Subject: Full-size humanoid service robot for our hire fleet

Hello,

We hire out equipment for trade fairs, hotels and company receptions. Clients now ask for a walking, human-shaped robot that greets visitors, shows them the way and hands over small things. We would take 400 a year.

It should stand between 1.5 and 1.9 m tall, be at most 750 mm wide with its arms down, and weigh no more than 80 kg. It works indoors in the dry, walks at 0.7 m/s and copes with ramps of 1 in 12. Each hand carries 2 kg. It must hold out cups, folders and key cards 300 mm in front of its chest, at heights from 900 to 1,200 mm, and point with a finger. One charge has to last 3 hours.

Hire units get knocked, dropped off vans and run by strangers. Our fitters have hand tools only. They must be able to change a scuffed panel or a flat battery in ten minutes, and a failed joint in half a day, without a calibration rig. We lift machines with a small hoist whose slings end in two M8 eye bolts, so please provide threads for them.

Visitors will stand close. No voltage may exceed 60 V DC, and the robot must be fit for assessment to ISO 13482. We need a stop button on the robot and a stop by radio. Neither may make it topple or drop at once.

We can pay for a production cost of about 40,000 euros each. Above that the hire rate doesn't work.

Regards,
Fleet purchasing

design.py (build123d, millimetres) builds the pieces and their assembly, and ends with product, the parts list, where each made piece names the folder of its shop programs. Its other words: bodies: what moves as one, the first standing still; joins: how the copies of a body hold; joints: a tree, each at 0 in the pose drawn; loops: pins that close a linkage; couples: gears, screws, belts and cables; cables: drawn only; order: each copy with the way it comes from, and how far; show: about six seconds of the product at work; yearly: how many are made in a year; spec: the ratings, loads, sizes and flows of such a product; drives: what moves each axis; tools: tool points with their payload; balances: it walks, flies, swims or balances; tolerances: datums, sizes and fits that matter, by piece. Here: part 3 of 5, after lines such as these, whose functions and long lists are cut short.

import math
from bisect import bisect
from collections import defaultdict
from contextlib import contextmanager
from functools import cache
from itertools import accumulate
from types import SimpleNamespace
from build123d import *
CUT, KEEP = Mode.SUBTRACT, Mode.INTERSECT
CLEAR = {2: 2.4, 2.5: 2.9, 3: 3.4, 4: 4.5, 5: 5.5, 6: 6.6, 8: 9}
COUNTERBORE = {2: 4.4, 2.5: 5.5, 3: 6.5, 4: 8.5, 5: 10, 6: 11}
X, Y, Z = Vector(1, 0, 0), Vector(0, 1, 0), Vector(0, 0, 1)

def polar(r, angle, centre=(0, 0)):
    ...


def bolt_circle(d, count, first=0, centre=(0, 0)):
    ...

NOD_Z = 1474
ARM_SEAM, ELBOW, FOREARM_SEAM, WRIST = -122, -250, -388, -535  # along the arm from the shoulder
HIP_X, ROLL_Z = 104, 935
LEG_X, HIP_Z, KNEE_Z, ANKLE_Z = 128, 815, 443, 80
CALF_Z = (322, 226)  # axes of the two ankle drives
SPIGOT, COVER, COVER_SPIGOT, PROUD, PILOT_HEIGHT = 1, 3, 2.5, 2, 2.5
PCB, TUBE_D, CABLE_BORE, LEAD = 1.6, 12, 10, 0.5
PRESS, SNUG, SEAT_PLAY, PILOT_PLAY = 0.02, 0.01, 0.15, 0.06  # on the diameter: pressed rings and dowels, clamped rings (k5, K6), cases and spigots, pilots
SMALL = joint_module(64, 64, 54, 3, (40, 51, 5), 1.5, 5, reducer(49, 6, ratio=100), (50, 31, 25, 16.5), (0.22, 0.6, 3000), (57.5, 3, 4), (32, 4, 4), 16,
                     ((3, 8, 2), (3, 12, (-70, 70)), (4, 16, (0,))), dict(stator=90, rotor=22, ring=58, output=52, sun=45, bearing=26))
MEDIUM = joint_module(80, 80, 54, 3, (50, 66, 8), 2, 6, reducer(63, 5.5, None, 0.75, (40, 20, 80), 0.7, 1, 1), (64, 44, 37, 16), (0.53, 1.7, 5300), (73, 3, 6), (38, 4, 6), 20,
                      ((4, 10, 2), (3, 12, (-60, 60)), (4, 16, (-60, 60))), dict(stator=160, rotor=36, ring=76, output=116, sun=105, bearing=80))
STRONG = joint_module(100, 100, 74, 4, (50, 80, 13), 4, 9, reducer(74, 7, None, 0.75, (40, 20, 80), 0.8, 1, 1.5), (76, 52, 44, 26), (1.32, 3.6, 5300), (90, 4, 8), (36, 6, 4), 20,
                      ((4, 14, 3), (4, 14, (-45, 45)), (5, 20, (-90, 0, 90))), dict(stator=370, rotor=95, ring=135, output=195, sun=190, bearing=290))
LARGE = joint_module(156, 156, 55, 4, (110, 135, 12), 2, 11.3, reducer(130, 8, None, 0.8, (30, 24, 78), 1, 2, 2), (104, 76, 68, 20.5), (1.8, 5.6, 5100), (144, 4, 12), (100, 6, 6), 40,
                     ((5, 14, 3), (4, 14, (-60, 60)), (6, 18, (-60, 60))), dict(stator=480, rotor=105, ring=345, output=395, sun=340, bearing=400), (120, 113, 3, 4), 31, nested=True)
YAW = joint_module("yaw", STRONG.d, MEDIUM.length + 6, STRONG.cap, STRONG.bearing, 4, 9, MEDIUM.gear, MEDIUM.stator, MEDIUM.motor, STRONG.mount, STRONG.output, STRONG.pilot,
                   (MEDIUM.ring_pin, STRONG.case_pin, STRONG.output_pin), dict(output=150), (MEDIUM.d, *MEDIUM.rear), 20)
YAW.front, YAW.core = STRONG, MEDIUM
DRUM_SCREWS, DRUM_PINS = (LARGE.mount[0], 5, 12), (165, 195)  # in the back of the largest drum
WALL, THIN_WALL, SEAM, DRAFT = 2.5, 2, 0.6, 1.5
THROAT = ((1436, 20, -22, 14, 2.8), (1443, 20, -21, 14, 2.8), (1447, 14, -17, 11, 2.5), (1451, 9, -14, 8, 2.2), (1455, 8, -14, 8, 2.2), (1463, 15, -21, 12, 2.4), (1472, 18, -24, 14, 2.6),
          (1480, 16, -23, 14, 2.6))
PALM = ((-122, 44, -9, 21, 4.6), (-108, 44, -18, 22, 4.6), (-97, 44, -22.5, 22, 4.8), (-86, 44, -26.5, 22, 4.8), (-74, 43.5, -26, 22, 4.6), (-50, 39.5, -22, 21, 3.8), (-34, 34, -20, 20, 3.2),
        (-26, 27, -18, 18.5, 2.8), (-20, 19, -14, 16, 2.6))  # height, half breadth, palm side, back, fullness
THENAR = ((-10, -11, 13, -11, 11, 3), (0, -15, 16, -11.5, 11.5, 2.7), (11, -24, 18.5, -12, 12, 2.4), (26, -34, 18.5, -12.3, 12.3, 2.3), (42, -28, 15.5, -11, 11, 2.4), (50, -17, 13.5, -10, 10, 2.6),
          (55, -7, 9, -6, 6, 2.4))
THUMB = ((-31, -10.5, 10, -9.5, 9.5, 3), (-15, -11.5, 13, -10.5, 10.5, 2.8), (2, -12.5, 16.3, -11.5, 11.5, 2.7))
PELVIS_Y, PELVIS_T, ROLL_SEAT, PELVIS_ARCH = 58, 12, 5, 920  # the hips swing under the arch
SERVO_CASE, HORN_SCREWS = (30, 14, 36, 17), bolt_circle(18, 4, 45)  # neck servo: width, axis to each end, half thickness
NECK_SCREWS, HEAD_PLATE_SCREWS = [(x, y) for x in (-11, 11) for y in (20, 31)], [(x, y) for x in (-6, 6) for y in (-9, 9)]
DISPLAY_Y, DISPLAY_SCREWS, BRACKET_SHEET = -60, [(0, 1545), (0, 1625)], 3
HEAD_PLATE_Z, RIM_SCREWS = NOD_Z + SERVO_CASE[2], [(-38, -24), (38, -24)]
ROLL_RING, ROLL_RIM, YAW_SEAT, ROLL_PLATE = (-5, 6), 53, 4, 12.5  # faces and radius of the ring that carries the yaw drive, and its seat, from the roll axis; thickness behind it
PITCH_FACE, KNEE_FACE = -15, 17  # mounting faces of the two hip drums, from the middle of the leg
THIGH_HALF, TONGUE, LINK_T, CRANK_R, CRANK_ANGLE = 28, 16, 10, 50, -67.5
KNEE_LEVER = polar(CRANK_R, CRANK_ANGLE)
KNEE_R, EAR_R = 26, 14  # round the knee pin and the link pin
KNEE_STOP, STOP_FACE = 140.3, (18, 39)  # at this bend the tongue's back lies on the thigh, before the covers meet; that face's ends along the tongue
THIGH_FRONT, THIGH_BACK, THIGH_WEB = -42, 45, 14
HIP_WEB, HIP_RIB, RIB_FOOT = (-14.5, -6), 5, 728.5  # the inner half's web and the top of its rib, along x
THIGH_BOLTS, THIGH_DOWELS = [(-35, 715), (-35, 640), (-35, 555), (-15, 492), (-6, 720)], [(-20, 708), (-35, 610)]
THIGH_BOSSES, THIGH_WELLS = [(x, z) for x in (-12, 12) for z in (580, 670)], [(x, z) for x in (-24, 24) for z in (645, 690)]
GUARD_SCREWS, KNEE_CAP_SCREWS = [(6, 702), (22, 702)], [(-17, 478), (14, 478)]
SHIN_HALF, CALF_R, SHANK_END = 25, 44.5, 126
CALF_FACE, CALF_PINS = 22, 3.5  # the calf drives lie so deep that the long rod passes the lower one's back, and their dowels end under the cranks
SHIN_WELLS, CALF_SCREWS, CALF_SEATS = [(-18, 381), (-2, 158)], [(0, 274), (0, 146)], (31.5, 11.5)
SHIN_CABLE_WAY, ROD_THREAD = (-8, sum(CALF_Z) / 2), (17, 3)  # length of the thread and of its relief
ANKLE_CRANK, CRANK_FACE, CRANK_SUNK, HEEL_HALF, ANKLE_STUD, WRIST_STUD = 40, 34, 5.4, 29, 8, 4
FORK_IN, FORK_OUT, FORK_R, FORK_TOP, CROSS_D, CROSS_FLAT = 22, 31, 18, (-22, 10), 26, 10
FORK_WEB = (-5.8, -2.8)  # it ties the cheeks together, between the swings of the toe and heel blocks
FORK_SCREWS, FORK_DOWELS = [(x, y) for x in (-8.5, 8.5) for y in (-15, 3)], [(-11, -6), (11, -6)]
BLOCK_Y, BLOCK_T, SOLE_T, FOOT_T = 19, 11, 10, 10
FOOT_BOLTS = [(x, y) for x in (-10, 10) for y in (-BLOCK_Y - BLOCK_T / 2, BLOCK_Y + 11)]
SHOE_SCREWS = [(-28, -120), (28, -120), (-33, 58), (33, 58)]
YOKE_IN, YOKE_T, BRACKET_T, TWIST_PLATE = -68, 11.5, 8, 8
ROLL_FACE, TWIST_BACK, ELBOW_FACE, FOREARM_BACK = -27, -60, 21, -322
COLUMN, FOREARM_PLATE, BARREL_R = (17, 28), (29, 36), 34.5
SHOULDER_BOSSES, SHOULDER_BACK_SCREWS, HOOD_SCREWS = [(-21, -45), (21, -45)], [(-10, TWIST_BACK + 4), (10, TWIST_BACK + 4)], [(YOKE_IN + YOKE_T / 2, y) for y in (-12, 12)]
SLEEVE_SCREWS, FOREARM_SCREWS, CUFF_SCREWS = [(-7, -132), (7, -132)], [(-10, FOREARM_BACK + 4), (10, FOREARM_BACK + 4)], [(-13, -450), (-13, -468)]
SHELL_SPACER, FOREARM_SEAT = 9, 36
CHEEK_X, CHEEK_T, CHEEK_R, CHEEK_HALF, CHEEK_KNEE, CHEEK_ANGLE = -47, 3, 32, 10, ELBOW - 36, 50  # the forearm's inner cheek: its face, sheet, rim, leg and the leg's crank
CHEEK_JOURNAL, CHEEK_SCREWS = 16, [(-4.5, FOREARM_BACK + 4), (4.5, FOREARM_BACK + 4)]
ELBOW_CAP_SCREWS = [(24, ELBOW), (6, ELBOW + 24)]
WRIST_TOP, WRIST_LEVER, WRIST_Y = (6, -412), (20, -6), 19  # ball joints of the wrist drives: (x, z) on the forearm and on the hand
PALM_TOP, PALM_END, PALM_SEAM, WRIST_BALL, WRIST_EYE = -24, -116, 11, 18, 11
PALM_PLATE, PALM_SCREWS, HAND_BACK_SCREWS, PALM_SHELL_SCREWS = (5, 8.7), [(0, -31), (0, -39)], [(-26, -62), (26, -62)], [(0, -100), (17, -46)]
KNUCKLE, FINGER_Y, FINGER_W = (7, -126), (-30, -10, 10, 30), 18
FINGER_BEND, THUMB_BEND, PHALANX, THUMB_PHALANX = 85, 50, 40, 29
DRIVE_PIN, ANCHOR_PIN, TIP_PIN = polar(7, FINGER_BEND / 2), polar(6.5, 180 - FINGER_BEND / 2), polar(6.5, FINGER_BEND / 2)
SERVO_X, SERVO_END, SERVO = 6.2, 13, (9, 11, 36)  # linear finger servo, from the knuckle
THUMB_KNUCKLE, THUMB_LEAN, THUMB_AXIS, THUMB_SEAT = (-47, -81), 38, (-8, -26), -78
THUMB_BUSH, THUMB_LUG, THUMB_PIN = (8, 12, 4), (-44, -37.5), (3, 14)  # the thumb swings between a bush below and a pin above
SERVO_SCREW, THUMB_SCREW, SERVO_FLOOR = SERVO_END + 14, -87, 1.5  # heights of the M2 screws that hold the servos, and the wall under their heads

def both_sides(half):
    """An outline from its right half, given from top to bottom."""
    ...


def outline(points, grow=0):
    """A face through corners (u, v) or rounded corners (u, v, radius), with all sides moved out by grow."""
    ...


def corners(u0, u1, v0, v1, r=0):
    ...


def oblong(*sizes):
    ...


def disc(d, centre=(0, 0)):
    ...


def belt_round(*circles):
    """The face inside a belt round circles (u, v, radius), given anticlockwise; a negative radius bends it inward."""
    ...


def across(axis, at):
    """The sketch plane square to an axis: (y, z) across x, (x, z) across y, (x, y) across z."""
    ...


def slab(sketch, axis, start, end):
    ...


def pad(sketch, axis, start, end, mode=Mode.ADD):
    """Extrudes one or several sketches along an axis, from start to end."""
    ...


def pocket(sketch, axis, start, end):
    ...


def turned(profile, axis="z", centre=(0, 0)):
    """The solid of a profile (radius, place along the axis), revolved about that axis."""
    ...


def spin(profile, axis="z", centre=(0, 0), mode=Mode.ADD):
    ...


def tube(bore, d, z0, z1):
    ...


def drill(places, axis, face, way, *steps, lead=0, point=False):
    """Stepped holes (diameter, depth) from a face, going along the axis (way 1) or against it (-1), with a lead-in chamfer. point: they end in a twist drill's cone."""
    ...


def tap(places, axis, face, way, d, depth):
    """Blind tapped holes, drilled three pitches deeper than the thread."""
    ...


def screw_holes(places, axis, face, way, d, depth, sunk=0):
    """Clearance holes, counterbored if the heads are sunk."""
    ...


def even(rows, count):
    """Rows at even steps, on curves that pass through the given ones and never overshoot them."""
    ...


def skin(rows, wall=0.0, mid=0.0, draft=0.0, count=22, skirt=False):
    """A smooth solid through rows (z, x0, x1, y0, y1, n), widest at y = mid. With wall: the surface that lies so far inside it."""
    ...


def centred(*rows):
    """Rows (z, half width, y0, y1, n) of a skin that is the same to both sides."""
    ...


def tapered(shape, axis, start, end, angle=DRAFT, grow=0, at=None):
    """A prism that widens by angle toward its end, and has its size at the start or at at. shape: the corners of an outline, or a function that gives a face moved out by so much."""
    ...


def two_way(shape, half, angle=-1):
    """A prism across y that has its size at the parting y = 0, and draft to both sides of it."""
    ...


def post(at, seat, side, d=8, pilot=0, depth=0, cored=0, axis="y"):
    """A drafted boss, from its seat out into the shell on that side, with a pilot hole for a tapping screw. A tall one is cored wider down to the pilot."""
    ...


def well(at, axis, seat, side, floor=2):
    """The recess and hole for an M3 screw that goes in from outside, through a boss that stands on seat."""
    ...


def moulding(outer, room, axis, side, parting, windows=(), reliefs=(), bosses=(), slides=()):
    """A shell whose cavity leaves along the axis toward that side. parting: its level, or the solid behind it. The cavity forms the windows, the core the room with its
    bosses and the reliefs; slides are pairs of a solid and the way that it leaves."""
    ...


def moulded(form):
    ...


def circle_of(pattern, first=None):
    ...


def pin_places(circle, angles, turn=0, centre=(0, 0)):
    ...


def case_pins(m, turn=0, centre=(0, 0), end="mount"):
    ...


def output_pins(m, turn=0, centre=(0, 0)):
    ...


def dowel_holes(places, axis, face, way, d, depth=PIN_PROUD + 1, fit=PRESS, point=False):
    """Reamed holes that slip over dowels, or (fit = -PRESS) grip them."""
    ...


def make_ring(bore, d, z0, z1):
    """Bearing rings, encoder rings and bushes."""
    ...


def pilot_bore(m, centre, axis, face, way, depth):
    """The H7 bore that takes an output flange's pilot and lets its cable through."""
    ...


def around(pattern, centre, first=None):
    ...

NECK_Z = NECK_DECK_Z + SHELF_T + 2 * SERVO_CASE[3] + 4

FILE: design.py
def make_neck_fork():
    inner = SERVO_CASE[3] + 4
    with BuildPart() as fork:
        pad(outline(both_sides([(inner, NECK_Z + 8, 5), (inner, NOD_Z + 16), (30, NOD_Z + 16), (30, 1461), (33, 1461), (33, NECK_Z, 2)])), "y", -14, 14)
        pad(outline([(-14, NECK_Z), (14, NECK_Z), (14, NOD_Z + 12.5, 12.4), (-14, NOD_Z + 12.5, 12.4)]), "x", -40, 40, KEEP)
        screw_holes(HORN_SCREWS, "z", NECK_Z + 8, -1, 3, 8, sunk=3.4)
        for side in (1, -1):
            screw_holes([(y, NOD_Z + z) for y, z in HORN_SCREWS], "x", 30 * side, -side, 3, 30 - inner, sunk=4.4)
    return fork.part


def make_throat():
    """The waisted cover between the fork's cheeks; the nod servo swings in its hollow."""
    with BuildPart() as throat:
        add(skin(centred(*THROAT), mid=-4, count=24))
        pad(outline(both_sides([(SERVO_CASE[3] + 4, NOD_Z + 4), (SERVO_CASE[3] + 4, NECK_Z + 8, 5.5)])), "y", -30, 30, KEEP)
        pocket(belt_round((0, NOD_Z, 16.5), (27, NOD_Z + 20, 0), (-27, NOD_Z + 20, 0)), "x", -30, 30)
        pocket(oblong(0, 30, NOD_Z - 16.5, NOD_Z + 20), "x", -30, 30)
    return throat.part


BRACKET_BASE = ((20, DISPLAY_Y + 2 * BRACKET_SHEET), (20, -36, 4), (44, -30, 4), (44, -12, 4), (22, 40, 4))
BRACKET_FACE = ((30, 1634, 6), (30, 1536, 6), (20, 1526, 4), (20, HEAD_PLATE_Z + 2 * BRACKET_SHEET))


def make_head_bracket():
    t = BRACKET_SHEET
    with BuildPart() as bracket:
        pad(outline(both_sides(BRACKET_BASE)), "z", HEAD_PLATE_Z, HEAD_PLATE_Z + t)
        pad(outline(both_sides(BRACKET_FACE)), "y", DISPLAY_Y, DISPLAY_Y + t)
        add(turned(tube(2 * t, 4 * t, -20, 20), "x", (DISPLAY_Y + 2 * t, HEAD_PLATE_Z + 2 * t)) & slab(oblong(DISPLAY_Y, DISPLAY_Y + 2 * t, HEAD_PLATE_Z, HEAD_PLATE_Z + 2 * t), "x", -20, 20))
        screw_holes(HEAD_PLATE_SCREWS, "z", HEAD_PLATE_Z, 1, 3, t)
        drill(RIM_SCREWS, "z", HEAD_PLATE_Z, 1, (3, t))
        screw_holes(DISPLAY_SCREWS, "y", DISPLAY_Y, 1, 3, t)
    return bracket.part


# ---------------------------------------------------------------- Leg frame

def make_roll_bracket():
    """Origin on the roll axis, under the yaw drive. Two cheeks rise toward the back and brace the ring."""
    face, back = PELVIS_Y + PELVIS_T - ROLL_SEAT - PROUD, PELVIS_Y - 1
    front, (under, rim), cheek = face - ROLL_PLATE, ROLL_RING, 14
    plan = belt_round((0, 0, ROLL_RIM), (32, back, 0), (-32, back, 0))
    with BuildPart() as bracket:
        pad(outline(both_sides([(32, 32, 15), (32, -32, 24)])), "y", front, back)
        pad(disc(60), "y", back, face)
        pad(plan, "z", under, rim)
        pad(plan & oblong(-60, 60, 22, back), "z", rim, cheek)
        pocket(oblong(-23, 23, 22, front, 3.1), "z", YAW_SEAT, cheek)
        drill([(0, 0)], "z", cheek, -1, (YAW.d + SEAT_PLAY, cheek - YAW_SEAT), (56, cheek - under))
        screw_holes(circle_of(YAW.mount), "z", under, 1, 4, rim - under, sunk=4.4)
        dowel_holes(case_pins(YAW, -90), "z", rim, -1, YAW.case_pin[0], rim - under)
        drill([(0, 0)], "y", face, -1, (STRONG.pilot, 11), lead=LEAD)
        pocket(oblong(-5.1, 5.1, front - 6, face - 3, 3.1), "z", -1, 32)  # cable way
        drill(circle_of(STRONG.output), "y", front, 1, (CLEAR[6], ROLL_PLATE), lead=3.4)
        dowel_holes(output_pins(STRONG, -90), "y", face, -1, STRONG.output_pin[0])
    return bracket.part


YAW_FLANGE, YAW_PLATE, YAW_ARCH = ROLL_Z + YAW_SEAT - PROUD - HIP_Z, 20.5, 13
PITCH_STEP = LEG_X - HIP_X + PITCH_FACE + LARGE.drum_end


def pitch_bolts():
    return [p for p in circle_of(DRUM_SCREWS, 0) if p[1] > -1]


def make_yaw_bracket():
    """Origin where the yaw and pitch axes cross; it straddles the pitch motor."""
    top, inner, neck = YAW_FLANGE - 9, PITCH_STEP - YAW_ARCH, 33
    with BuildPart() as bracket:
        pad(outline(both_sides([(neck, top), (neck, 76, 12), (79, 48, 50), (79, -9, 4)])), "x", inner, PITCH_STEP)
        pocket(outline([(-60.05, -10), (60.05, -10), (60.05, 60.05, 60.04), (-60.05, 60.05, 60.04)]), "x", inner, PITCH_STEP)
        pad(belt_round((0, 0, 28), (PITCH_STEP, neck, 0), (PITCH_STEP, -neck, 0)), "z", YAW_FLANGE - YAW_PLATE, top)
        pad(disc(52), "z", top, YAW_FLANGE)
        pilot_bore(YAW, (0, 0), "z", YAW_FLANGE, -1, YAW_PLATE)
        screw_holes(circle_of(YAW.output), "z", YAW_FLANGE - YAW_PLATE, 1, 6, YAW_PLATE)
        dowel_holes(output_pins(YAW, 180), "z", YAW_FLANGE, -1, YAW.output_pin[0])
        screw_holes(pitch_bolts(), "x", inner, 1, 5, YAW_ARCH, sunk=5.2)
        dowel_holes(pin_places(DRUM_SCREWS[0], DRUM_PINS, -90), "x", inner, 1, LARGE.case_pin[0], YAW_ARCH)
        drill([(0, 90)], "x", inner, 1, (11, YAW_ARCH))
    return bracket.part


HIP, KNEE = (0, HIP_Z), (0, KNEE_Z)
KNEE_PIN, BUSH_D, BUSH_FLANGE, BUSH_FACE = 15, 17, 23, TONGUE + 0.1  # wrapped bushes to ISO 3547, in H7 bores
JOURNAL, KNEE_PIN_LENGTH, NOSE = KNEE_PIN - 0.025, 54, (0.35, 1.5)  # they run on f7 journals, hardened and ground, with a tapered nose
ANKLE_BEARING = (12, 28, 8)
ANKLE_SEAT, TIGHT = ANKLE_BEARING[1] - PRESS, 1.5 * PRESS  # the N7 seat of a 6001; pins are pressed into holes that are reamed TIGHT under size
BLOCK_SEAT = ANKLE_BEARING[1] + PRESS  # toe and heel block slide over their 6001, with room for retaining compound


def knee_stop(along):
    """A place on the back of the shin's tongue, with the knee bent to its stop."""
    normal = CRANK_ANGLE + math.degrees(math.acos((KNEE_R - EAR_R) / CRANK_R)) + KNEE_STOP
    return polar(along, normal - 90, polar(KNEE_R, normal, KNEE))


def thigh_half(side):
    """What the two halves share: a channel that is open behind, one cheek of the knee fork, and the stop that the knee sinks on."""
    foot, top = map(knee_stop, STOP_FACE)
    with BuildPart() as half:
        pad(belt_round((THIGH_FRONT + 6, 736, 6), (THIGH_FRONT + 30, 545, 30), (*KNEE, KNEE_R), (62, 540, -40), (THIGH_BACK - 20, 632, 20), (THIGH_BACK - 6, 736, 6)), "x", 0, side * THIGH_HALF)
        pocket(outline([(3, 760), (3, 400), (70, 400), (70, 760)]), "x", 0, side * 6)
        pocket(outline([(THIGH_FRONT + THIGH_WEB, 690, 8), (THIGH_FRONT + THIGH_WEB, 545, 8), (-20, 515, 8), (70, 515), (70, 690)]), "x", 0, side * 20)
        pocket(outline([(-50, foot[1]), (*foot, 6), (*top, 6), (top[0], 520), (70, 520), (70, 400), (-50, 400)]), "x", 0, side * (TONGUE + 0.5))
        pocket(disc(BUSH_FLANGE + 5, KNEE), "x", 0, side * (BUSH_FACE + 1))
        drill([KNEE], "x", side * (BUSH_FACE + 1), side, (BUSH_D, THIGH_HALF), lead=LEAD)
        drill(THIGH_DOWELS, "x", 0, side, (5 + side * PRESS, 9), lead=LEAD)
        tap(KNEE_CAP_SCREWS, "x", side * THIGH_HALF, -side, 3, 7.5)
        drill([p for p in THIGH_BOSSES if p[0] * side > 0], "y", THIGH_FRONT, 1, (4.2, THIGH_WEB))
        tap([p for p in THIGH_WELLS if p[0] * side > 0], "y", THIGH_BACK, -1, 3, 9)
    return half.part


def make_thigh_inner():
    """Its web takes the whole leg from the pitch drive; a rib round its front half stiffens it against the roll moment."""
    flange, (back, front) = PITCH_FACE + PROUD, HIP_WEB
    web = belt_round((*HIP, 76), (THIGH_FRONT + 6, 722, 6), (THIGH_BACK - 6, 722, 6))
    with BuildPart() as half:
        add(thigh_half(-1))
        pocket(disc(LARGE.d + 3, HIP), "x", -THIGH_HALF, 0)
        pad(web, "x", back, front)
        pad((web - disc(116, HIP)) & oblong(-80, 3, RIB_FOOT, 900), "x", front, HIP_RIB)
        pad(web & oblong(-80, THIGH_FRONT + 6, 722, RIB_FOOT), "x", front, 0)
        pocket(disc(LARGE.seal[0] + 1.5, HIP), "x", back, flange)
        pilot_bore(LARGE, HIP, "x", flange, 1, front - flange)
        drill(around(LARGE.output, HIP, 0), "x", front, -1, (6.6, front - flange), lead=3.5)
        dowel_holes(output_pins(LARGE, -90, HIP), "x", flange, 1, LARGE.output_pin[0], front - flange)
        tap(THIGH_BOLTS, "x", 0, -1, 5, 12)
        tap(GUARD_SCREWS, "x", -THIGH_HALF, 1, 3, 8)
    return half.part


def make_thigh_outer():
    with BuildPart() as half:
        add(thigh_half(1))
        pocket(disc(LARGE.d + 2 * SEAT_PLAY, HIP), "x", 0, THIGH_HALF)
        pad(belt_round((*HIP, 78), (THIGH_FRONT + 6, 722, 6), (THIGH_BACK - 6, 722, 6)), "x", KNEE_FACE - 9, KNEE_FACE)
        pocket(disc(126, HIP), "x", 0, THIGH_HALF)
        pocket(oblong(-60, 10, RIB_FOOT - 0.3, 760), "x", 0, HIP_RIB + 0.3)
        screw_holes(around(LARGE.mount, HIP), "x", KNEE_FACE - 9, 1, 4, 9, sunk=4.4)
        dowel_holes(case_pins(LARGE, 0, HIP), "x", KNEE_FACE - 9, 1, LARGE.case_pin[0], 9)
        screw_holes(THIGH_BOLTS, "x", THIGH_HALF, -1, 5, THIGH_HALF, sunk=THIGH_HALF - 10)
    return half.part


def crank_pin_profile():
    return [(JOURNAL / 2 - NOSE[0], -LINK_T / 2), (JOURNAL / 2, NOSE[1] - LINK_T / 2), (JOURNAL / 2, 6)]


def make_knee_crank(stock=0):
    """Origin on the hip axis, arm along y; its pin is one piece with it. stock: what is left on the pin for grinding."""
    face, tip = KNEE_FACE - PROUD, -LINK_T / 2
    pin = [(JOURNAL / 2 + stock, tip), (JOURNAL / 2 + stock, 6)] if stock else crank_pin_profile()
    with BuildPart() as crank:
        pad(belt_round((0, 0, 58), (CRANK_R, 0, 12)), "x", 6, face)
        pilot_bore(LARGE, (0, 0), "x", face, -1, 9)
        drill(circle_of(LARGE.output), "x", 6, 1, (6.6, 9), lead=3.5)
        dowel_holes(output_pins(LARGE), "x", face, -1, LARGE.output_pin[0], 9)
        pocket([disc(20, p) for p in bolt_circle(68, 6)[1:]], "x", 6, face)
        spin([(0, tip), *pin, (0, 6)], "x", (CRANK_R, 0))
    return crank.part


def make_knee_pin(length, stock=0):
    """It is pressed through the shin's tongue."""
    half, r = length / 2, JOURNAL / 2
    end = [(r - NOSE[0], half), (r + stock, half - NOSE[1] * (1 + stock / NOSE[0]))]
    with BuildPart() as pin:
        spin([(0, half), *end, *((x, -z) for x, z in end[::-1]), (0, -half)])
    return pin.part


def make_knee_link():
    """Origin at its lower eye; it is cranked to pass the knee pin and the hip's cable."""
    length = HIP_Z - KNEE_Z
    with BuildPart() as link:
        pad(belt_round((0, 0, 13), (6, 48, 8), (6, length - 48, 8), (0, length, 13), (-22, length - 48, -20), (-22, 48, -20)), "x", -LINK_T / 2, LINK_T / 2)
        drill([(0, 0), (0, length)], "x", -LINK_T / 2, 1, (BUSH_D, LINK_T))
    return link.part


def make_bush(length, flanged=False):
    bore, outer = (KNEE_PIN + 0.02) / 2, (BUSH_D + 0.06) / 2
    flange = [(BUSH_FLANGE / 2, 0), (BUSH_FLANGE / 2, 1), (outer, 1)] if flanged else [(outer, 0)]
    with BuildPart() as bush:
        spin([(bore + 0.3, 0), *flange, (outer, length - 0.6), (outer - 0.3, length), (bore + 0.3, length), (bore, length - 0.3), (bore, 0.3)])
    return bush.part


def calf_bolts(z):
    return around(MEDIUM.mount, (0, z))


def make_shin():
    upper, lower = CALF_Z
    ear = (KNEE_LEVER[0], KNEE_Z + KNEE_LEVER[1])
    waist = lambda side: (side * 52, (upper + lower) / 2, -20)
    with BuildPart() as shin:
        pad(belt_round((*KNEE, KNEE_R), (0, upper, CALF_R), waist(-1), (0, lower, CALF_R), (FORK_TOP[0] - 40, 150, -40), (FORK_TOP[0] + 2, SHANK_END + 2, 2), (10, SHANK_END + 2, 2), (52, 150, -40),
                       (0, lower, CALF_R), waist(1), (0, upper, CALF_R), (36, 372, -12), (*ear, EAR_R)), "x", -TONGUE, TONGUE)
        pad(belt_round((0, upper, CALF_R), waist(-1), (0, lower, CALF_R), waist(1)), "x", -SHIN_HALF, SHIN_HALF)
        for z, side in ((upper, 1), (lower, -1)):
            drill([(0, z)], "x", side * SHIN_HALF, -side, (MEDIUM.d + SEAT_PLAY, SHIN_HALF + CALF_FACE), (56, 2 * SHIN_HALF), lead=LEAD)
            drill(calf_bolts(z), "x", -side * SHIN_HALF, side, (CLEAR[3], SHIN_HALF - CALF_FACE), lead=1.7)
            dowel_holes(case_pins(MEDIUM, 0, (0, z)), "x", -side * SHIN_HALF, side, MEDIUM.case_pin[0], SHIN_HALF - CALF_FACE)
        for z0, z1, floor in ((375, 480, 9.5), (377, 424, 4), (363, 424, 16)):  # slot for the knee link
            pocket(oblong(-LINK_T / 2 - 0.5, LINK_T / 2 + 0.5, z0, z1, 5.4), "y", floor, 40)
        drill([KNEE, ear], "x", TONGUE, -1, (JOURNAL - TIGHT, 2 * TONGUE), lead=LEAD)
        for side in (1, -1):
            tap(SHIN_WELLS, "x", side * TONGUE, -side, 3, 8)
        drill([SHIN_CABLE_WAY], "x", SHIN_HALF, -1, (CABLE_BORE, 2 * SHIN_HALF))
        for p, seat in zip(CALF_SCREWS, CALF_SEATS):
            drill([p], "y", seat + 4, -1, (11, 4))
            tap([p], "y", seat, -1, 3, 8)
        tap(FORK_SCREWS, "z", SHANK_END, 1, 5, 13)
        dowel_holes(FORK_DOWELS, "z", SHANK_END, 1, 5, 9, -PRESS, point=True)
    return shin.part


def make_ankle_crank():
    """Origin on its drive's mounting face, arm along x."""
    face = CRANK_FACE - CALF_FACE
    with BuildPart() as crank:
        pad(disc(52), "z", PROUD, face)
        pad(belt_round((0, 0, 26), (ANKLE_CRANK, 0, 9)), "z", face - 8, face)
        pilot_bore(MEDIUM, (0, 0), "z", PROUD, 1, face)
        screw_holes(circle_of(MEDIUM.output), "z", face, -1, 4, face, sunk=CRANK_SUNK)
        dowel_holes(output_pins(MEDIUM), "z", PROUD, 1, MEDIUM.output_pin[0])
        drill([(ANKLE_CRANK, 0)], "z", face, -1, (ANKLE_STUD, 8))
    return crank.part


def rod_ends(z, side):
    """The two ball centres of the rod that hangs from the drive at height z."""
    neck = 1.25 * ANKLE_STUD
    return Vector(side * (CRANK_FACE + neck), ANKLE_CRANK, z), Vector(side * (HEEL_HALF + neck), ANKLE_CRANK, ANKLE_Z)


def make_ankle_rod(z):
    upper, lower = rod_ends(z, 1)
    half, r = (upper - lower).length / 2 - 2.35 * ANKLE_STUD, ANKLE_STUD / 2
    thread, relief = half - ROD_THREAD[0], half - sum(ROD_THREAD)
    end = [(r - 0.8, half), (r, half - 0.8), (r, thread), (r - 0.8, thread), (r - 0.8, relief), (r, relief)]
    with BuildPart() as rod:
        spin([(0, half), *end, *((x, -h) for x, h in end[::-1]), (0, -half)])
    return rod.part


def make_ankle_fork():
    """Four screws take the bending at its top, and two dowels the leg's yaw torque."""
    ankle, (front, back) = (0, ANKLE_Z), FORK_TOP
    with BuildPart() as fork:
        pad(outline(both_sides([(19, SHANK_END), (FORK_OUT, 101, 26), (FORK_OUT, 60), (FORK_IN, 60), (FORK_IN, 101, 20), (15.5, SHANK_END - 10, 3.1)])), "y", front, FORK_R)
        pad((oblong(-FORK_IN - 1, FORK_IN + 1, ANKLE_Z + 13, SHANK_END - 9) - oblong(-FORK_IN, FORK_IN, 60, ANKLE_Z + 16.5, 3.1)).face(), "y", *FORK_WEB)
        pad(belt_round((*ankle, FORK_R), (back - 1, SHANK_END + 1, 1), (front + 1, SHANK_END + 1, 1)), "x", -40, 40, KEEP)
        for side in (1, -1):
            drill([ankle], "x", side * FORK_OUT, -side, (ANKLE_SEAT, ANKLE_BEARING[2]), (24, FORK_OUT), lead=LEAD)
        screw_holes(FORK_SCREWS, "z", SHANK_END - 10, 1, 5, 10, sunk=5.2)
        dowel_holes(FORK_DOWELS, "z", SHANK_END, -1, 5, 6.5, point=True)
    return fork.part

def make_ankle_cross():
    """Its journals lie along z; the pitch pin crosses them along x."""
    end = BLOCK_Y + ANKLE_BEARING[2]
    journal = (ANKLE_BEARING[0] + SNUG) / 2
    half = [(journal - LEAD, end), (journal, end - LEAD), (journal, BLOCK_Y), (7.5, BLOCK_Y), (7.5, 14), (CROSS_D / 2, 10)]
    with BuildPart() as cross:
        spin([(0, end), *half, *((r, -z) for r, z in half[::-1]), (0, -end)])
        pocket([oblong(side * CROSS_FLAT, side * 14, -14, 14) for side in (1, -1)], "z", -14, 14)
        drill([(0, 0)], "x", CROSS_FLAT, -1, (ANKLE_BEARING[0] - TIGHT, 2 * CROSS_FLAT), lead=LEAD)
    return cross.part


def make_ankle_spacer():
    """It centres the cross, and backs each bearing's inner ring while the pitch pin is pressed."""
    return make_ring(ANKLE_BEARING[0] + 0.1, 16, CROSS_FLAT, FORK_OUT - ANKLE_BEARING[2])


def foot_block_holes(side):
    drill([(0, ANKLE_Z)], "y", side * BLOCK_Y, side, (BLOCK_SEAT, ANKLE_BEARING[2]), (22, ANKLE_BEARING[2] + 0.5), lead=LEAD)
    tap([p for p in FOOT_BOLTS if p[1] * side > 0], "z", SOLE_T + FOOT_T, 1, 5, 13)


def make_toe_block():
    """A round head with a raised disc, on a broad foot with a recess in its front."""
    front, foot = -BLOCK_Y - BLOCK_T, SOLE_T + FOOT_T
    with BuildPart() as block:
        pad(outline(both_sides([(20, ANKLE_Z + 20, 19.9), (20, 64, 3.1), (23, 61, 3), (23, foot)])), "y", front, -BLOCK_Y)
        pad(disc(28, (0, ANKLE_Z)), "y", front - 2, front)
        pocket(oblong(-10, 10, 40, 62, 5.1), "y", front, front + 5)
        foot_block_holes(-1)
    return block.part


def make_heel_block():
    top = SOLE_T + FOOT_T
    with BuildPart() as block:
        pad(outline([(BLOCK_Y, top), (36, top), (36, 58, 12), (51, 72, 10), (51, 90, 10), (33, 90, 5.1), (29, ANKLE_Z + 17, 2), (BLOCK_Y, ANKLE_Z + 17)]), "x", -17, 17)
        pad(outline(both_sides([(17, ANKLE_Z + 17, 10), (17, top)])), "y", BLOCK_Y, 60, KEEP)
        drill([(ANKLE_CRANK, ANKLE_Z)], "x", 17, -1, (14, 34), lead=LEAD)
        foot_block_holes(1)
    return block.part


def make_heel_axle():
    r = (14 + 1.5 * PRESS) / 2
    with BuildPart() as axle:
        spin([(0, HEEL_HALF), (r - LEAD, HEEL_HALF), (r, HEEL_HALF - LEAD), (r, LEAD - HEEL_HALF), (r - LEAD, -HEEL_HALF), (0, -HEEL_HALF)])
        for side in (1, -1):
            tap([(0, 0)], "z", side * HEEL_HALF, -side, ANKLE_STUD, 11)
    return axle.part


FOOT, FOOT_PLATE = ((50, 83, 22), (55, -60, 300), (53, -172, 50)), ((42, 75, 22), (46.5, -60, 300), (35, -158, 34))


def make_foot_plate():
    with BuildPart() as plate:
        pad(outline(both_sides(FOOT_PLATE)), "z", SOLE_T, SOLE_T + FOOT_T)
        screw_holes(FOOT_BOLTS, "z", SOLE_T, 1, 5, FOOT_T, sunk=5.2)
        screw_holes(SHOE_SCREWS, "z", SOLE_T, 1, 3, FOOT_T, sunk=6)
    return plate.part


def make_sole():
    with BuildPart() as sole:
        pad(outline(both_sides(FOOT)), "z", 0, SOLE_T)
        pocket(oblong(-7, 7, -175, -170), "z", 0, SOLE_T)
    return sole.part


# ---------------------------------------------------------------- Arm frame

def make_shoulder_yoke():
    """Origin at the shoulder's centre, square to the torso."""
    back, face = ROLL_FACE + MEDIUM.length, YOKE_IN + YOKE_T
    with BuildPart() as yoke:
        pad(outline([(-27, -27, 20), (back + 8, -27), (back + 8, 27), (-27, 27, 8)]), "x", YOKE_IN, face)
        pad(outline([(face, -27), (-33, -27, 8), (-24, -41, 20), (41, -41, 40.9), (41, 41, 40.9), (-24, 41, 20), (-33, 27, 8), (face, 27)]), "y", back, back + 8)
        pocket([disc(48), oblong(-53, 0, -3.5, 3.5, 3.4)], "y", back, back + 8)
        screw_holes(circle_of(MEDIUM.rear), "y", back + 8, -1, 3, 8, sunk=3.4)
        dowel_holes(case_pins(MEDIUM, end="rear"), "y", back, 1, MEDIUM.case_pin[0], 8)
        pilot_bore(MEDIUM, (0, 0), "x", YOKE_IN, 1, YOKE_T)
        screw_holes(circle_of(MEDIUM.output), "x", face, -1, 4, YOKE_T)
        dowel_holes(output_pins(MEDIUM), "x", YOKE_IN, 1, MEDIUM.output_pin[0])
        tap(HOOD_SCREWS, "z", 27, -1, 3, 6)
    return yoke.part


def rear_ring(face, seat):
    """The ring that takes a twist drive by its back, with two tapped holes for the shell."""
    pocket(disc(48), "z", face, face + 8)
    screw_holes(circle_of(SMALL.rear), "z", face + 8, -1, 3, 8)
    dowel_holes(case_pins(SMALL, 90, end="rear"), "z", face, 1, SMALL.case_pin[0])
    drill([(x, face + 4) for x in (-10, 10)], "y", seat, -1, (3, seat - 19.5))


def make_arm_bracket():
    face, rim = ROLL_FACE - PROUD, SMALL.d / 2 + 0.5
    with BuildPart() as bracket:
        pad(outline(both_sides([(27, 27, 26.9), (27, -36, 10), (rim, -48, 4), (rim, TWIST_BACK)])), "y", face - BRACKET_T, face)
        pad(outline(both_sides([(rim, rim, 19), (rim, face)])), "z", TWIST_BACK, TWIST_BACK + 8)
        rear_ring(TWIST_BACK, rim)
        pilot_bore(MEDIUM, (0, 0), "y", face, -1, BRACKET_T)
        screw_holes(circle_of(MEDIUM.output, 0), "y", face - BRACKET_T, 1, 4, BRACKET_T, sunk=3.4)
        dowel_holes(output_pins(MEDIUM, -90), "y", face, -1, MEDIUM.output_pin[0], BRACKET_T)
        screw_holes(SHOULDER_BOSSES, "y", face, -1, 3, BRACKET_T)
        drill([(0, -42)], "y", face - BRACKET_T, 1, (14, BRACKET_T))
    return bracket.part


TWIST_FLANGE, FOREARM_FLANGE = TWIST_BACK - SMALL.length - PROUD, FOREARM_BACK - SMALL.length - PROUD


def make_upper_arm_link():
    inner, outer = COLUMN
    with BuildPart() as link:
        pad(belt_round((0, 0, 21), (inner, -26, -10), (inner + 1, -16, 0), (inner + 1, 16, 0), (inner, 26, -10)), "z", TWIST_FLANGE - TWIST_PLATE, TWIST_FLANGE)
        pad(outline(both_sides([(16, TWIST_FLANGE), (16, ELBOW + 20)])), "x", inner, outer)
        pad(belt_round((0, ELBOW, BARREL_R), (26, ELBOW + 36.2, -10), (14, ELBOW + 60, 2), (-14, ELBOW + 60, 2), (-26, ELBOW + 36.2, -10)), "x", inner, outer)
        drill([(0, ELBOW)], "x", inner, 1, (SMALL.d + SEAT_PLAY, ELBOW_FACE - inner), (46, outer - inner), lead=LEAD)
        screw_holes(around(SMALL.mount, (0, ELBOW)), "x", outer, -1, 3, outer - ELBOW_FACE, sunk=3.2)
        dowel_holes(case_pins(SMALL, -90, (0, ELBOW)), "x", outer, -1, SMALL.case_pin[0], outer - ELBOW_FACE)
        pilot_bore(SMALL, (0, 0), "z", TWIST_FLANGE, -1, TWIST_PLATE)
        dowel_holes(output_pins(SMALL), "z", TWIST_FLANGE, -1, SMALL.output_pin[0])
        screw_holes(circle_of(SMALL.output), "z", TWIST_FLANGE, -1, 4, TWIST_PLATE)
        drill(SLEEVE_SCREWS, "x", outer, -1, (3, outer - inner))
    return link.part


def make_forearm_link():
    (inner, outer), rim = FOREARM_PLATE, SMALL.d / 2 + 0.5
    with BuildPart() as link:
        pad(belt_round((0, ELBOW, 31), (-23, ELBOW - 34, -10), (-11, FOREARM_BACK + 12, 2), (11, FOREARM_BACK + 12, 2), (23, ELBOW - 34, -10)), "x", inner, outer)
        pad(outline(both_sides([(13, FOREARM_BACK + 13), (13, FOREARM_BACK + 8, 3.1), (16.2, FOREARM_BACK + 8), (16.2, FOREARM_BACK)])), "x", inner, outer)
        pad(disc(42, (0, ELBOW)), "x", ELBOW_FACE + PROUD, inner)
        pad(outline([(outer, -16.2), (outer, 16.2), (16, FOREARM_SEAT, 5), (-16, FOREARM_SEAT, 5), (-rim, 18, 10), (-rim, -rim, 22), (22, -rim, 20)]), "z", FOREARM_BACK, FOREARM_BACK + 8)
        rear_ring(FOREARM_BACK, FOREARM_SEAT)
        drill(CHEEK_SCREWS, "x", -rim, 1, (3, 11))
        pilot_bore(SMALL, (0, ELBOW), "x", ELBOW_FACE + PROUD, 1, outer)
        screw_holes(around(SMALL.output, (0, ELBOW)), "x", outer, -1, 4, outer - ELBOW_FACE, sunk=5)
        dowel_holes(output_pins(SMALL, -90, (0, ELBOW)), "x", ELBOW_FACE + PROUD, 1, SMALL.output_pin[0], outer - ELBOW_FACE)
        drill(ELBOW_CAP_SCREWS, "x", outer, -1, (3, outer - inner))
    return link.part


def cheek_bends():
    """Where the middle of the cheek's sheet turns in, and down again: (x, z)."""
    upper, lower = CHEEK_X - CHEEK_T / 2, -SMALL.d / 2 - 0.5 - CHEEK_T / 2
    return (upper, CHEEK_KNEE), (lower, CHEEK_KNEE - (lower - upper) / math.tan(math.radians(CHEEK_ANGLE)))


def cheek_outline(end):
    return (disc(2 * CHEEK_R, (0, ELBOW)) + oblong(-CHEEK_HALF, CHEEK_HALF, end, ELBOW, 3)).face()


def make_forearm_cheek():
    """The elbow's inner rim: it turns on the barrel's journal and steadies the forearm from the inside."""
    (upper, knee), (lower, ankle) = cheek_bends()
    path = [(upper, ELBOW + 50), (upper, knee, 1.5 * CHEEK_T), (lower, ankle, 1.5 * CHEEK_T), (lower, -340), (0, -340), (0, ELBOW + 50)]
    with BuildPart() as cheek:
        pad((outline(path, CHEEK_T / 2) - outline(path, -CHEEK_T / 2)).face(), "y", -40, 40)
        pad(cheek_outline(FOREARM_BACK - 1), "x", -60, -20, KEEP)
        drill([(0, ELBOW)], "x", CHEEK_X, -1, (CHEEK_JOURNAL, CHEEK_T))
        screw_holes(CHEEK_SCREWS, "x", lower - CHEEK_T / 2, 1, 3, CHEEK_T)
    return cheek.part


def make_wrist_frame():
    top, wrist = FOREARM_FLANGE - TWIST_PLATE, (0, WRIST)
    with BuildPart() as frame:
        pad(disc(48), "z", top, FOREARM_FLANGE)
        pad(outline([(-18, top), (-18, -480, 10), (-7, -498, 10), (-7, -506), (7, -506), (7, -450, 40), (18, -425, 20), (18, top)]), "y", -7, 7)
        pad(belt_round((*wrist, WRIST_EYE), (16, WRIST + 14, -9), (4, -503, 3), (-4, -503, 3), (-16, WRIST + 14, -9)), "y", -13, 13)
        pocket(oblong(-8, 8, WRIST - 20, WRIST + 25, 4), "x", -20, 20)
        pocket(oblong(-11, 11, top - 16, top, 5.1), "y", -7, 7)
        drill([wrist], "y", 13, -1, (4 - PRESS, 26))
        drill([WRIST_TOP], "y", 7, -1, (WRIST_STUD, 14))
        pilot_bore(SMALL, (0, 0), "z", FOREARM_FLANGE, -1, TWIST_PLATE + 1)
        dowel_holes(output_pins(SMALL), "z", FOREARM_FLANGE, -1, SMALL.output_pin[0])
        screw_holes(circle_of(SMALL.output), "z", FOREARM_FLANGE, -1, 4, TWIST_PLATE)
        drill(CUFF_SCREWS, "y", 7, -1, (3, 14))
    return frame.part


def make_wrist_cross():
    with BuildPart() as cross:
        pad(oblong(-11.8, 11.8, -6, 6, 3), "y", -7.8, 7.8)
        drill([(0, 0)], "y", 7.8, -1, (4.03, 15.6))
        for side in (1, -1):
            drill([(0, 0)], "x", 11.8 * side, -side, (4.03, 7), point=True)
    return cross.part


def make_hand_yoke():
    """A round fork on a thin neck; its tongue carries the palm frame."""
    neck = [(9, -20.5, 3.1), (9, -23.5), (5, -23.5, 3.1), (5, -44, 2)]
    with BuildPart() as yoke:
        pad(outline([(-12, 8), (-12, -17, 5), (12, -17, 5), (12, 8), (18, 8, 3), (26, -1, 6), (26, -11, 6), *both_sides(neck), (-20, -12, 16), (-20, 3, 8), (-17, 8, 2)]), "y", -7, 7)
        drill([(0, 0)], "x", 27, -1, (4 - PRESS, 48))
        drill([WRIST_LEVER], "y", 7, -1, (WRIST_STUD, 14))
        drill(PALM_SCREWS, "x", 5, -1, (3, 10))
    return yoke.part


def make_wrist_dome():
    """It caps the wrist's pin, and is the top of the wrist's ball. Its rim is flush with the frame's eye, so that the yoke tilts past it."""
    with BuildPart() as dome:
        Sphere(WRIST_BALL)
        pad(disc(2 * WRIST_EYE), "y", -20, -13, KEEP)
    return dome.part


def make_wrist_cup():
    """The lower part of the wrist's ball, on each face of the yoke; it slides over the dome."""
    with BuildPart() as cup:
        Sphere(WRIST_BALL + 2.6)
        Sphere(WRIST_BALL + 0.5, mode=CUT)
        pad(outline([(-25, -1), (4, 2.5, 4), (14.5, -4.5, 3), (15.5, -10, 3), (20, -14), (20, -25), (-25, -25)]), "y", -25, -7, KEEP)
    return cup.part


def wrist_drive_length():
    return math.dist(WRIST_TOP, (WRIST_LEVER[0], WRIST + WRIST_LEVER[1]))


def make_wrist_drive():
    """Origin at its upper ball, stroke along x."""
    with BuildPart() as case:
        pad(oblong(-7, 7, -7, 7, 3), "x", 3.75 * WRIST_STUD, 78)
        pad(disc(WRIST_STUD), "x", 2.35 * WRIST_STUD, 3.75 * WRIST_STUD)
        pocket(disc(5.05), "x", 36, 78)
    return case.part


def make_wrist_ram():
    end = wrist_drive_length()
    with BuildPart() as ram:
        pad(disc(5), "x", 54, end - 3.75 * WRIST_STUD)
        pad(disc(WRIST_STUD), "x", 54, end - 2.35 * WRIST_STUD)
    return ram.part


# ---------------------------------------------------------------- Hands
# A finger is drawn with its knuckle at the origin, pointing down, its back toward +x

ROOT_W, KNUCKLE_PIN, LINK_PIN = 12, 2.5, 2
THUMB_HUB, CONTROLLER, CONTROLLER_AT = (THUMB_BUSH[0] - 0.03, 6), (36, 19, 5), (PALM_PLATE[1], -60.5)  # the hub's diameter, and across its two flats
THUMB_WAYS, THUMB_ROOT, THUMB_SWEEP = [(0, -80.5), (-11, -47.5)], 10.5, 18.8  # cable holes in the palm frame; radii of the root, and of the palm that it swings round


def finger_seat(y=0):
    """The lane of a finger's root and the pocket of its servo, as solids to cut."""
    thick, wide, long = SERVO
    return [slab(oblong(-30, 30, y - ROOT_W / 2 - 0.3, y + ROOT_W / 2 + 0.3), "z", -20, 9),
            slab(oblong(SERVO_X - thick / 2 - 0.1, SERVO_X + thick / 2 + 0.1, y - wide / 2 - 0.1, y + wide / 2 + 0.1), "z", 8, SERVO_END + long)]


def servo_well(at, wall, side):
    """The recess and hole for a servo's M2 screw, which goes along x through a wall that begins at its pocket."""
    head = wall + side * SERVO_FLOOR
    return turned([(0, wall - side), (CLEAR[2] / 2, wall - side), (CLEAR[2] / 2, head), (COUNTERBORE[2] / 2, head), (COUNTERBORE[2] / 2, wall + side * 20), (0, wall + side * 20)], "x", at)


def servo_wall(side):
    return SERVO_X + side * (SERVO[0] / 2 + 0.1)


def make_palm_frame():
    """A plate that carries the servos, with five knuckle ribs and two lugs for the thumb."""
    (x, y), (under, top), at = THUMB_AXIS, PALM_PLATE, Pos(*KNUCKLE)
    root, stop, lane, bed = KNUCKLE[1] + 9, KNUCKLE[1] + SERVO_END + SERVO[2], ROOT_W / 2 + 0.3, SERVO[1] / 2 + 0.1
    with BuildPart() as frame:
        pad(outline(both_sides([(11, -27, 3), (28, -44, 5), (39, -74, 5), (39, root - 1)])), "x", under, top)
        pad(at * outline([(-8.6, 9), (-8.6, -8.6, 8.5), (8.6, -8.6, 8.5), (13, 4), (13, 9)]), "y", -43, 43)
        pocket([oblong(c - lane, c + lane, root - 30, root + 1.5, 3.1) for c in FINGER_Y], "x", -10, 30)
        pad([oblong(-36, 36, stop, stop + 3), *(oblong(a + bed, b - bed, root + 7, stop - 7) for a, b in zip(FINGER_Y, FINGER_Y[1:]))], "x", top, top + 1.5)  # they locate the servos
        pad(oblong(y - 8, y + 8, THUMB_SEAT - 14, THUMB_SEAT), "x", x - 6.05 - SERVO_FLOOR, under)
        pad(outline([(under, y + 18), (x - 4.5, y + 18), (x - 4.5, y - 4.5), (x + 4.5, y - 4.5), (x + 4.5, y + THUMB_ROOT + 1.5), (under, y + THUMB_ROOT + 1.5)]), "z", *THUMB_LUG)
        drill([THUMB_AXIS], "z", THUMB_SEAT - 14, 1, (THUMB_BUSH[1] - TIGHT, 14), lead=0.3)
        drill([THUMB_AXIS], "z", THUMB_LUG[1], -1, (THUMB_PIN[0], THUMB_LUG[1] - THUMB_LUG[0]))
        screw_holes([(y, THUMB_SCREW)], "x", x, -1, 2, 10)
        screw_holes([(c, KNUCKLE[1] + SERVO_SCREW) for c in FINGER_Y], "x", under, 1, 2, top - under, sunk=KNUCKLE[0] + servo_wall(-1) - SERVO_FLOOR - under)
        screw_holes(PALM_SCREWS, "x", under, 1, 3, top - under)
        drill(HAND_BACK_SCREWS + PALM_SHELL_SCREWS, "x", under, 1, (3, 6))
        drill(THUMB_WAYS, "x", under, 1, (4.5, top - under))
        for (u, v), d in (((0, 0), KNUCKLE_PIN), (ANCHOR_PIN, LINK_PIN)):
            drill([(KNUCKLE[0] + u, KNUCKLE[1] + v)], "y", 43, -1, (d, 86))
    return frame.part


def hand_shell_form(side, seat, places, windows=()):
    outer, room = (skin(centred(*PALM), wall, PALM_SEAM, DRAFT, 16).rotate(Axis.Z, -90) for wall in (0, THIN_WALL))
    ends = [tapered(corners(-60, 60, *span), "x", PALM_SEAM - side, PALM_SEAM + 40 * side, 0.6, at=PALM_SEAM) for span in ((-140, PALM_END), (PALM_TOP, 0))]
    return moulding(outer, room, "x", side, PALM_SEAM + side * 0.15, [*ends, *windows, *(well(p, "x", seat, side, 2.4) for p in places)], bosses=[post(p, seat, side, 9.5, axis="x") for p in places])


def palm_form():
    """It has a socket for the thumb's root, and a notch and a hole through which the thumb's servo is fitted."""
    (x, y), floor, roof = THUMB_AXIS, THUMB_SEAT - 0.3, THUMB_LUG[1] + 6
    socket = slab(outline([(-30, roof + 0.6), (3.5, roof, 11), (3.5, floor, 6), (-30, floor - 0.6)]), "y", -60, 0) & tapered(corners(-70, y + 13, -90, 0), "x", 6, -31, 1, at=x)
    access = [tapered(corners(y - 6.5, y + 6.5, -130, -106, 3), "x", -2, -30, 3), turned([(0, -16), (2.3, -16), (2.8, -30), (0, -30)], "x", (y, THUMB_SCREW))]
    return hand_shell_form(-1, PALM_PLATE[0], PALM_SHELL_SCREWS, [socket, *access])


def hand_back_form():
    return hand_shell_form(1, PALM_PLATE[1], HAND_BACK_SCREWS)


def make_palm():
    return moulded(palm_form())


def make_hand_back():
    return moulded(hand_back_form())


def thumb_frame():
    return Pos(THUMB_KNUCKLE[0], THUMB_AXIS[1], THUMB_KNUCKLE[1]) * Rot(0, THUMB_LEAN, 0) * Rot(0, 0, 180)


def thumb_joint(z, way, gap=0):
    """What lies above (way 1) or below a joint of the thumb: a round knuckle, with its crease on the palm side."""
    crease = math.tan(math.radians(28)) * (-1 if gap else 1)
    body = outline([(u, z + way * (v - gap)) for u, v in ((0, 0), (60, 0), (60, 70), (-60, 70), (-60, 14 * crease), (-14, 14 * crease))])
    return slab(body, "y", -20, 20) + slab(disc(FINGER_W + 2 * gap, (0, z)), "y", -20, 20)


def make_thumb_base():
    """The ball of the thumb, on a rounded root that turns in the palm's socket."""
    (x, y), foot, top = THUMB_AXIS, THUMB_SEAT + 0.5, THUMB_LUG[1] + 5
    flats = THUMB_HUB[1] / 2 + 0.12
    with BuildPart() as base:
        add(thumb_frame() * (skin(THENAR, count=14) & thumb_joint(0, 1)))
        pocket(oblong(x, 30, -100, -20), "y", y - 20, y + 20)
        pocket(belt_round((x, y, THUMB_SWEEP), (x - 0.5, y + 20, THUMB_SWEEP)), "z", foot, -110)
        spin([(0, foot), (THUMB_ROOT, foot, 5), (THUMB_ROOT, top, 9), (0, top)], "z", THUMB_AXIS)
        pocket([disc(13.6, THUMB_AXIS), oblong(x - 5, x + 15, y - 5, y + 15)], "z", THUMB_LUG[0] - 0.5, THUMB_LUG[1] + 0.5)
        add([thumb_frame() * s for s in (*finger_seat(), servo_well((0, SERVO_SCREW), servo_wall(1), 1))], mode=CUT)
        add([thumb_frame() * slab(hole, "y", -20, 20) for hole in (disc(KNUCKLE_PIN), disc(LINK_PIN, ANCHOR_PIN))], mode=CUT)
        drill([THUMB_AXIS], "z", THUMB_SEAT, 1, (THUMB_PIN[0] + 0.17, THUMB_LUG[0] - THUMB_SEAT))  # printed under size, then drilled 3.2
        add(slab(disc(THUMB_HUB[0] + 0.24, THUMB_AXIS) & oblong(x - flats, x + flats, y - 6, y + 6), "z", THUMB_SEAT, THUMB_SEAT + 9), mode=CUT)
        pocket(disc(3, (x - 13, -46)), "y", y, y + 20)
    return base.part


def make_thumb_servo():
    """Origin at the top of its bush."""
    with BuildPart() as case:
        add(make_ring(5.05, 11.9, -THUMB_BUSH[2] - 24, -THUMB_BUSH[2]))
        drill([(0, THUMB_SCREW - THUMB_SEAT)], "x", -6, 1, (2, 2.8))
    return case.part


def make_thumb_shaft():
    with BuildPart() as shaft:
        pad(disc(5), "z", -16, 0.3 - THUMB_BUSH[2])
        pad(disc(THUMB_HUB[0]), "z", 0.3 - THUMB_BUSH[2], 9)
        pocket([oblong(side * THUMB_HUB[1] / 2, side * 6, -6, 6) for side in (1, -1)], "z", 0.3, 9)
    return shaft.part


def make_finger_servo():
    thick, wide, long = SERVO
    with BuildPart() as case:
        pad(oblong(SERVO_X - thick / 2, SERVO_X + thick / 2, -wide / 2, wide / 2, 1), "z", SERVO_END, SERVO_END + long)
        pocket(disc(3.05, (SERVO_X, 0)), "z", SERVO_END, SERVO_END + 17)
        for side in (1, -1):
            drill([(0, SERVO_SCREW)], "x", SERVO_X + side * thick / 2, -side, (2, 2.7))
    return case.part


def make_finger_ram():
    """Its blade has a cross slot for the drive pin."""
    x, z = DRIVE_PIN
    with BuildPart() as ram:
        pad(disc(3, (SERVO_X, 0)), "z", SERVO_END + 4.5, SERVO_END + 17)
        pad(outline([(3, z - 2.6, 1), (9.4, z - 2.6, 1), (9.4, z + 2.6, 1), (7.4, z + 4), (7.4, SERVO_END + 5), (5, SERVO_END + 5), (5, z + 4), (3, z + 2.6, 1)]), "y", -0.75, 0.75)
        pocket(oblong(x - 1.2, 8.2, z - 1.03, z + 1.03, 1), "y", -1, 1)
    return ram.part


def phalanx_blank(length):
    """The body with a tongue at each end, and its pin holes."""
    half = FINGER_W / 2
    with BuildPart() as phalanx:
        if length == THUMB_PHALANX:
            add(skin(THUMB, count=6) - thumb_joint(0, 1, SEAM) - thumb_joint(-length, -1, SEAM))
        else:
            pad(outline([(-9, 0), (-8.8, -half, 5), (9.3, -half, 5), (9.5, 0), (9.3, half, 5), (-8.8, half, 5)]), "z", -length, 0)
            add(two_way(corners(-12, 12, 9.6 - length, -9.6), half + 1), mode=KEEP)
        add(two_way([(-4.6, 4.6, 4.5), (2.5, 4.6), (3.5, 7.6, 1.5), (8.6, 7.6, 3.6), (8.6, -10), (-7, -10), (-4.6, -7.5), (-3, -6, 1), (-3, -3.6), (-4.6, -2)], ROOT_W / 2))
        add(two_way([(-7, 10 - length), (-4.4, -4.4 - length, 4.3), (4.4, -4.4 - length, 4.3), (4.4, 2 - length), (3, 3.6 - length), (3, 6 - length), (7, 10 - length)], 4.5))
        drill([(0, 0), (0, -length)], "y", half, -1, (KNUCKLE_PIN + 0.17, FINGER_W))  # formed under size, then drilled 2.7
        drill([DRIVE_PIN], "y", half, -1, (LINK_PIN, FINGER_W))
    return phalanx.part


def phalanx_slide(length):
    """What is cleared from the palm side: the slot for link and ram, and in a finger two grooves that core out its cheeks."""
    profile = outline([(-40, 10), (12, 10), (12, -9.4), (6, -9.7), (6, 9.7 - length), (12, 9.4 - length), (12, -length - 10), (-40, -length - 10)])
    slot = slab(profile, "y", -3, 3) & tapered(corners(-1, 1, -80, 20), "x", 13, -41, 0.7, at=6)
    if length == THUMB_PHALANX:
        return slot
    grooves = [tapered(corners(side * 3.7, side * 5.5, 12.5 - length, -12.5, 0.8), "x", 5.5, -16, 0.7) for side in (1, -1)]
    return slot + [*grooves, slab(oblong(-8, 8, -length - 10, 10), "x", -40, -15)]


def make_phalanx(length):
    with BuildPart() as phalanx:
        add(phalanx_blank(length))
        add(phalanx_slide(length), mode=CUT)
    return phalanx.part


def fingertip_blank(length):
    half, crease = FINGER_W / 2, -0.48 * length
    rows = ((-length - 0.5, -9.5, -3.5, -3, 3, 2.2), (4 - length, -12, 2, -7, 7, 2.4), (-0.55 * length, -10.5, 7.5, -8.5, 8.5, 3), (-9, -9, 9.2, -half, half, 4))
    outer, inner = (skin(rows, wall, draft=2 * DRAFT, count=12) for wall in (0, 0.6))
    with BuildPart() as tip:
        add(outer & two_way(corners(-15, 15, -length, -9.05), 12))
        add(two_way([(-8.8, -9.5), (8.8, -9.5), (8.8, 8.8, 8.7), (-8.8, 8.8, 8.7)], half))
        add(two_way(corners(-15, 15, crease, crease + 0.7), 12, 1) - inner, mode=CUT)
        drill([(0, 0)], "y", half, -1, (KNUCKLE_PIN - 1.5 * PRESS, FINGER_W))
        drill([TIP_PIN], "y", half, -1, (LINK_PIN - 1.5 * PRESS, FINGER_W))
    return tip.part


def fingertip_slide(length):
    """What is cleared from the knuckle's end: the fork's gap, and the hollow in the tip."""
    ends = [across("z", z) * oblong(*sizes).outer_wire() for z, sizes in ((-9, (-7, 6, -4.5, 4.5, 2)), (5 - length, (-6.5, -1.5, -3, 3, 2)))]
    return tapered(corners(-12, 12, -4.75, 4.75), "z", -9.7, 40, 0.7) + Solid.make_loft(ends, ruled=True)


def make_fingertip(length):
    with BuildPart() as tip:
        add(fingertip_blank(length))
        add(fingertip_slide(length), mode=CUT)
    return tip.part


def make_finger_link(length):
    ends = [ANCHOR_PIN, (TIP_PIN[0], TIP_PIN[1] - length)]
    with BuildPart() as link:
        pad([disc(5, p) for p in ends], "y", -0.75, 0.75)
        pad(belt_round(*((*p, 1.6) for p in ends)), "y", -0.75, 0.75)
        drill(ends, "y", 0.75, -1, (LINK_PIN + 0.1, 1.5))
    return link.part


# ---------------------------------------------------------------- Putting it together

places, bodies = defaultdict(list), defaultdict(list, torso=[])
order, joins, joints, loops, couples, drives, tools, cables = [], [], [], [], [], [], [], []
open_steps = [order]


class Site:
    """A frame on the robot's left side, which side = -1 mirrors to the right."""

    def __init__(self, side=1, frame=Location()):
        self.side, self.frame = side, frame

    def __mul__(self, place):
        return Site(self.side, self.frame * place)

    def facing(self, origin, z, x=None):
        return self * Plane(origin, z_dir=z, x_dir=x or (Y if abs(z.X) > 0.9 else X)).location

    def named(self, name):
        return ("left " if self.side > 0 else "right ") + name

    def point(self, p=(0, 0, 0)):
        v = (self.frame * Pos(*p)).position
        return [round(c, 4) for c in (self.side * v.X, v.Y, v.Z)]

    def way(self, v):
        return [round((a - b) / 1000, 6) for a, b in zip(self.point(Vector(v) * 1000), self.point())]

    def axis(self, v):
        return [self.side * c for c in self.way(v)]

    def place(self, even):
        """Where a piece lies that is its own mirror image across its axis even."""
        if self.side > 0:
            return self.frame
        flipped = Plane(self.point(), x_dir=self.way(-X), z_dir=self.way(Z)).location
        return flipped * {"x": Rot(0, 0, 0), "y": Rot(0, 0, 180), "z": Rot(0, 180, 0)}[even]


def copy_of(name, body, site, even="y"):
    """One more copy of a piece. With even = "hand", each side has a piece of its own; with "twin", that of the other side, turned round."""
    if even in ("hand", "twin"):
        name += " left" if (site.side > 0) == (even == "hand") else " right"
        site, even = site * Rot(0, 0, 180 * (even == "twin")), "x"
    places[name].append(site.place(even))
    bodies[body].append(f"{name}-{len(places[name])}")
    return bodies[body][-1]

def step(copies, site, come, travel):
    open_steps[-1].append({"put": copies, "from": site.way(come), "travel": travel})
    return copies


def way_out(site, *moves):
    """What was put last comes in round a corner; the moves lead from its place outward."""
    open_steps[-1][-1] = {"put": open_steps[-1][-1]["put"], "path": [site.way(move) for move in moves]}


def put(name, body, site, come, travel=80, even="y"):
    return step([copy_of(name, body, site, even)], site, come, travel)[0]


@contextmanager
def aside(name, site, come, travel=80):
    """What is put within this is built on the bench first."""
    open_steps.append([])
    yield
    steps = open_steps.pop()
    open_steps[-1].append({"group": name, "steps": steps})
    step(["@" + name], site, come, travel)


def spots(site, points, axis, face, way):
    along = {"x": X, "y": Y, "z": Z}[axis] * way
    return [site.facing(across(axis, face).from_local_coords(p), along) for p in points], along


def screws(body, site, points, axis, face, way, d, length, kind="Cap screw", travel=0):
    """Screws whose heads bear on face, pointing along the axis (way 1) or against it."""
    heads, out = spots(site, points, axis, face, -way)
    size = f"{d}x{length}" if kind == "Tapping screw" else f"M{d}x{length}"
    return step([copy_of(f"{kind} {size}", body, s) for s in heads], site, out, travel or length + 2)


def dowels(body, site, points, axis, start, way, d, length, *held_by, kind="Dowel", travel=0):
    """Pins that reach from start along the axis, pressed into held_by from their far end. Hinge pins, which sit in plastic, are knurled."""
    feet, out = spots(site, points, axis, start, way)
    pins = step([copy_of(f"{kind} {d}x{length}", body, s) for s in feet], site, out, travel or length + 2)
    joins.extend([pin, holder, "press"] for pin in pins for holder in held_by)
    return pins


def spacers(body, site, points, face, way, length, axis="x"):
    """Hexagon spacers, screwed into a face."""
    feet, out = spots(site, points, axis, face, way)
    step([copy_of(f"Spacer M3x{length}", body, s) for s in feet], site, out, 20)


def hinge_pin(body, site, at, d, length, holder):
    dowels(body, site, [at], "y", -length / 2, 1, d, length, holder, kind="Hinge pin")


def bearing_rings(name, site, fixed, moving, come):
    """The inner and the outer ring of a ball bearing that stands on the site."""
    return step([copy_of(f"Bearing {name} inner", moving, site), copy_of(f"Bearing {name} outer", fixed, site)], site, come, 20)


def bearing(name, site, fixed, moving, come, seat):
    """A ball bearing that stands on the site, its outer ring pressed into seat; gives the inner ring."""
    inner, outer = bearing_rings(name, site, fixed, moving, come)
    joins.append([outer, seat, "press"])
    return inner
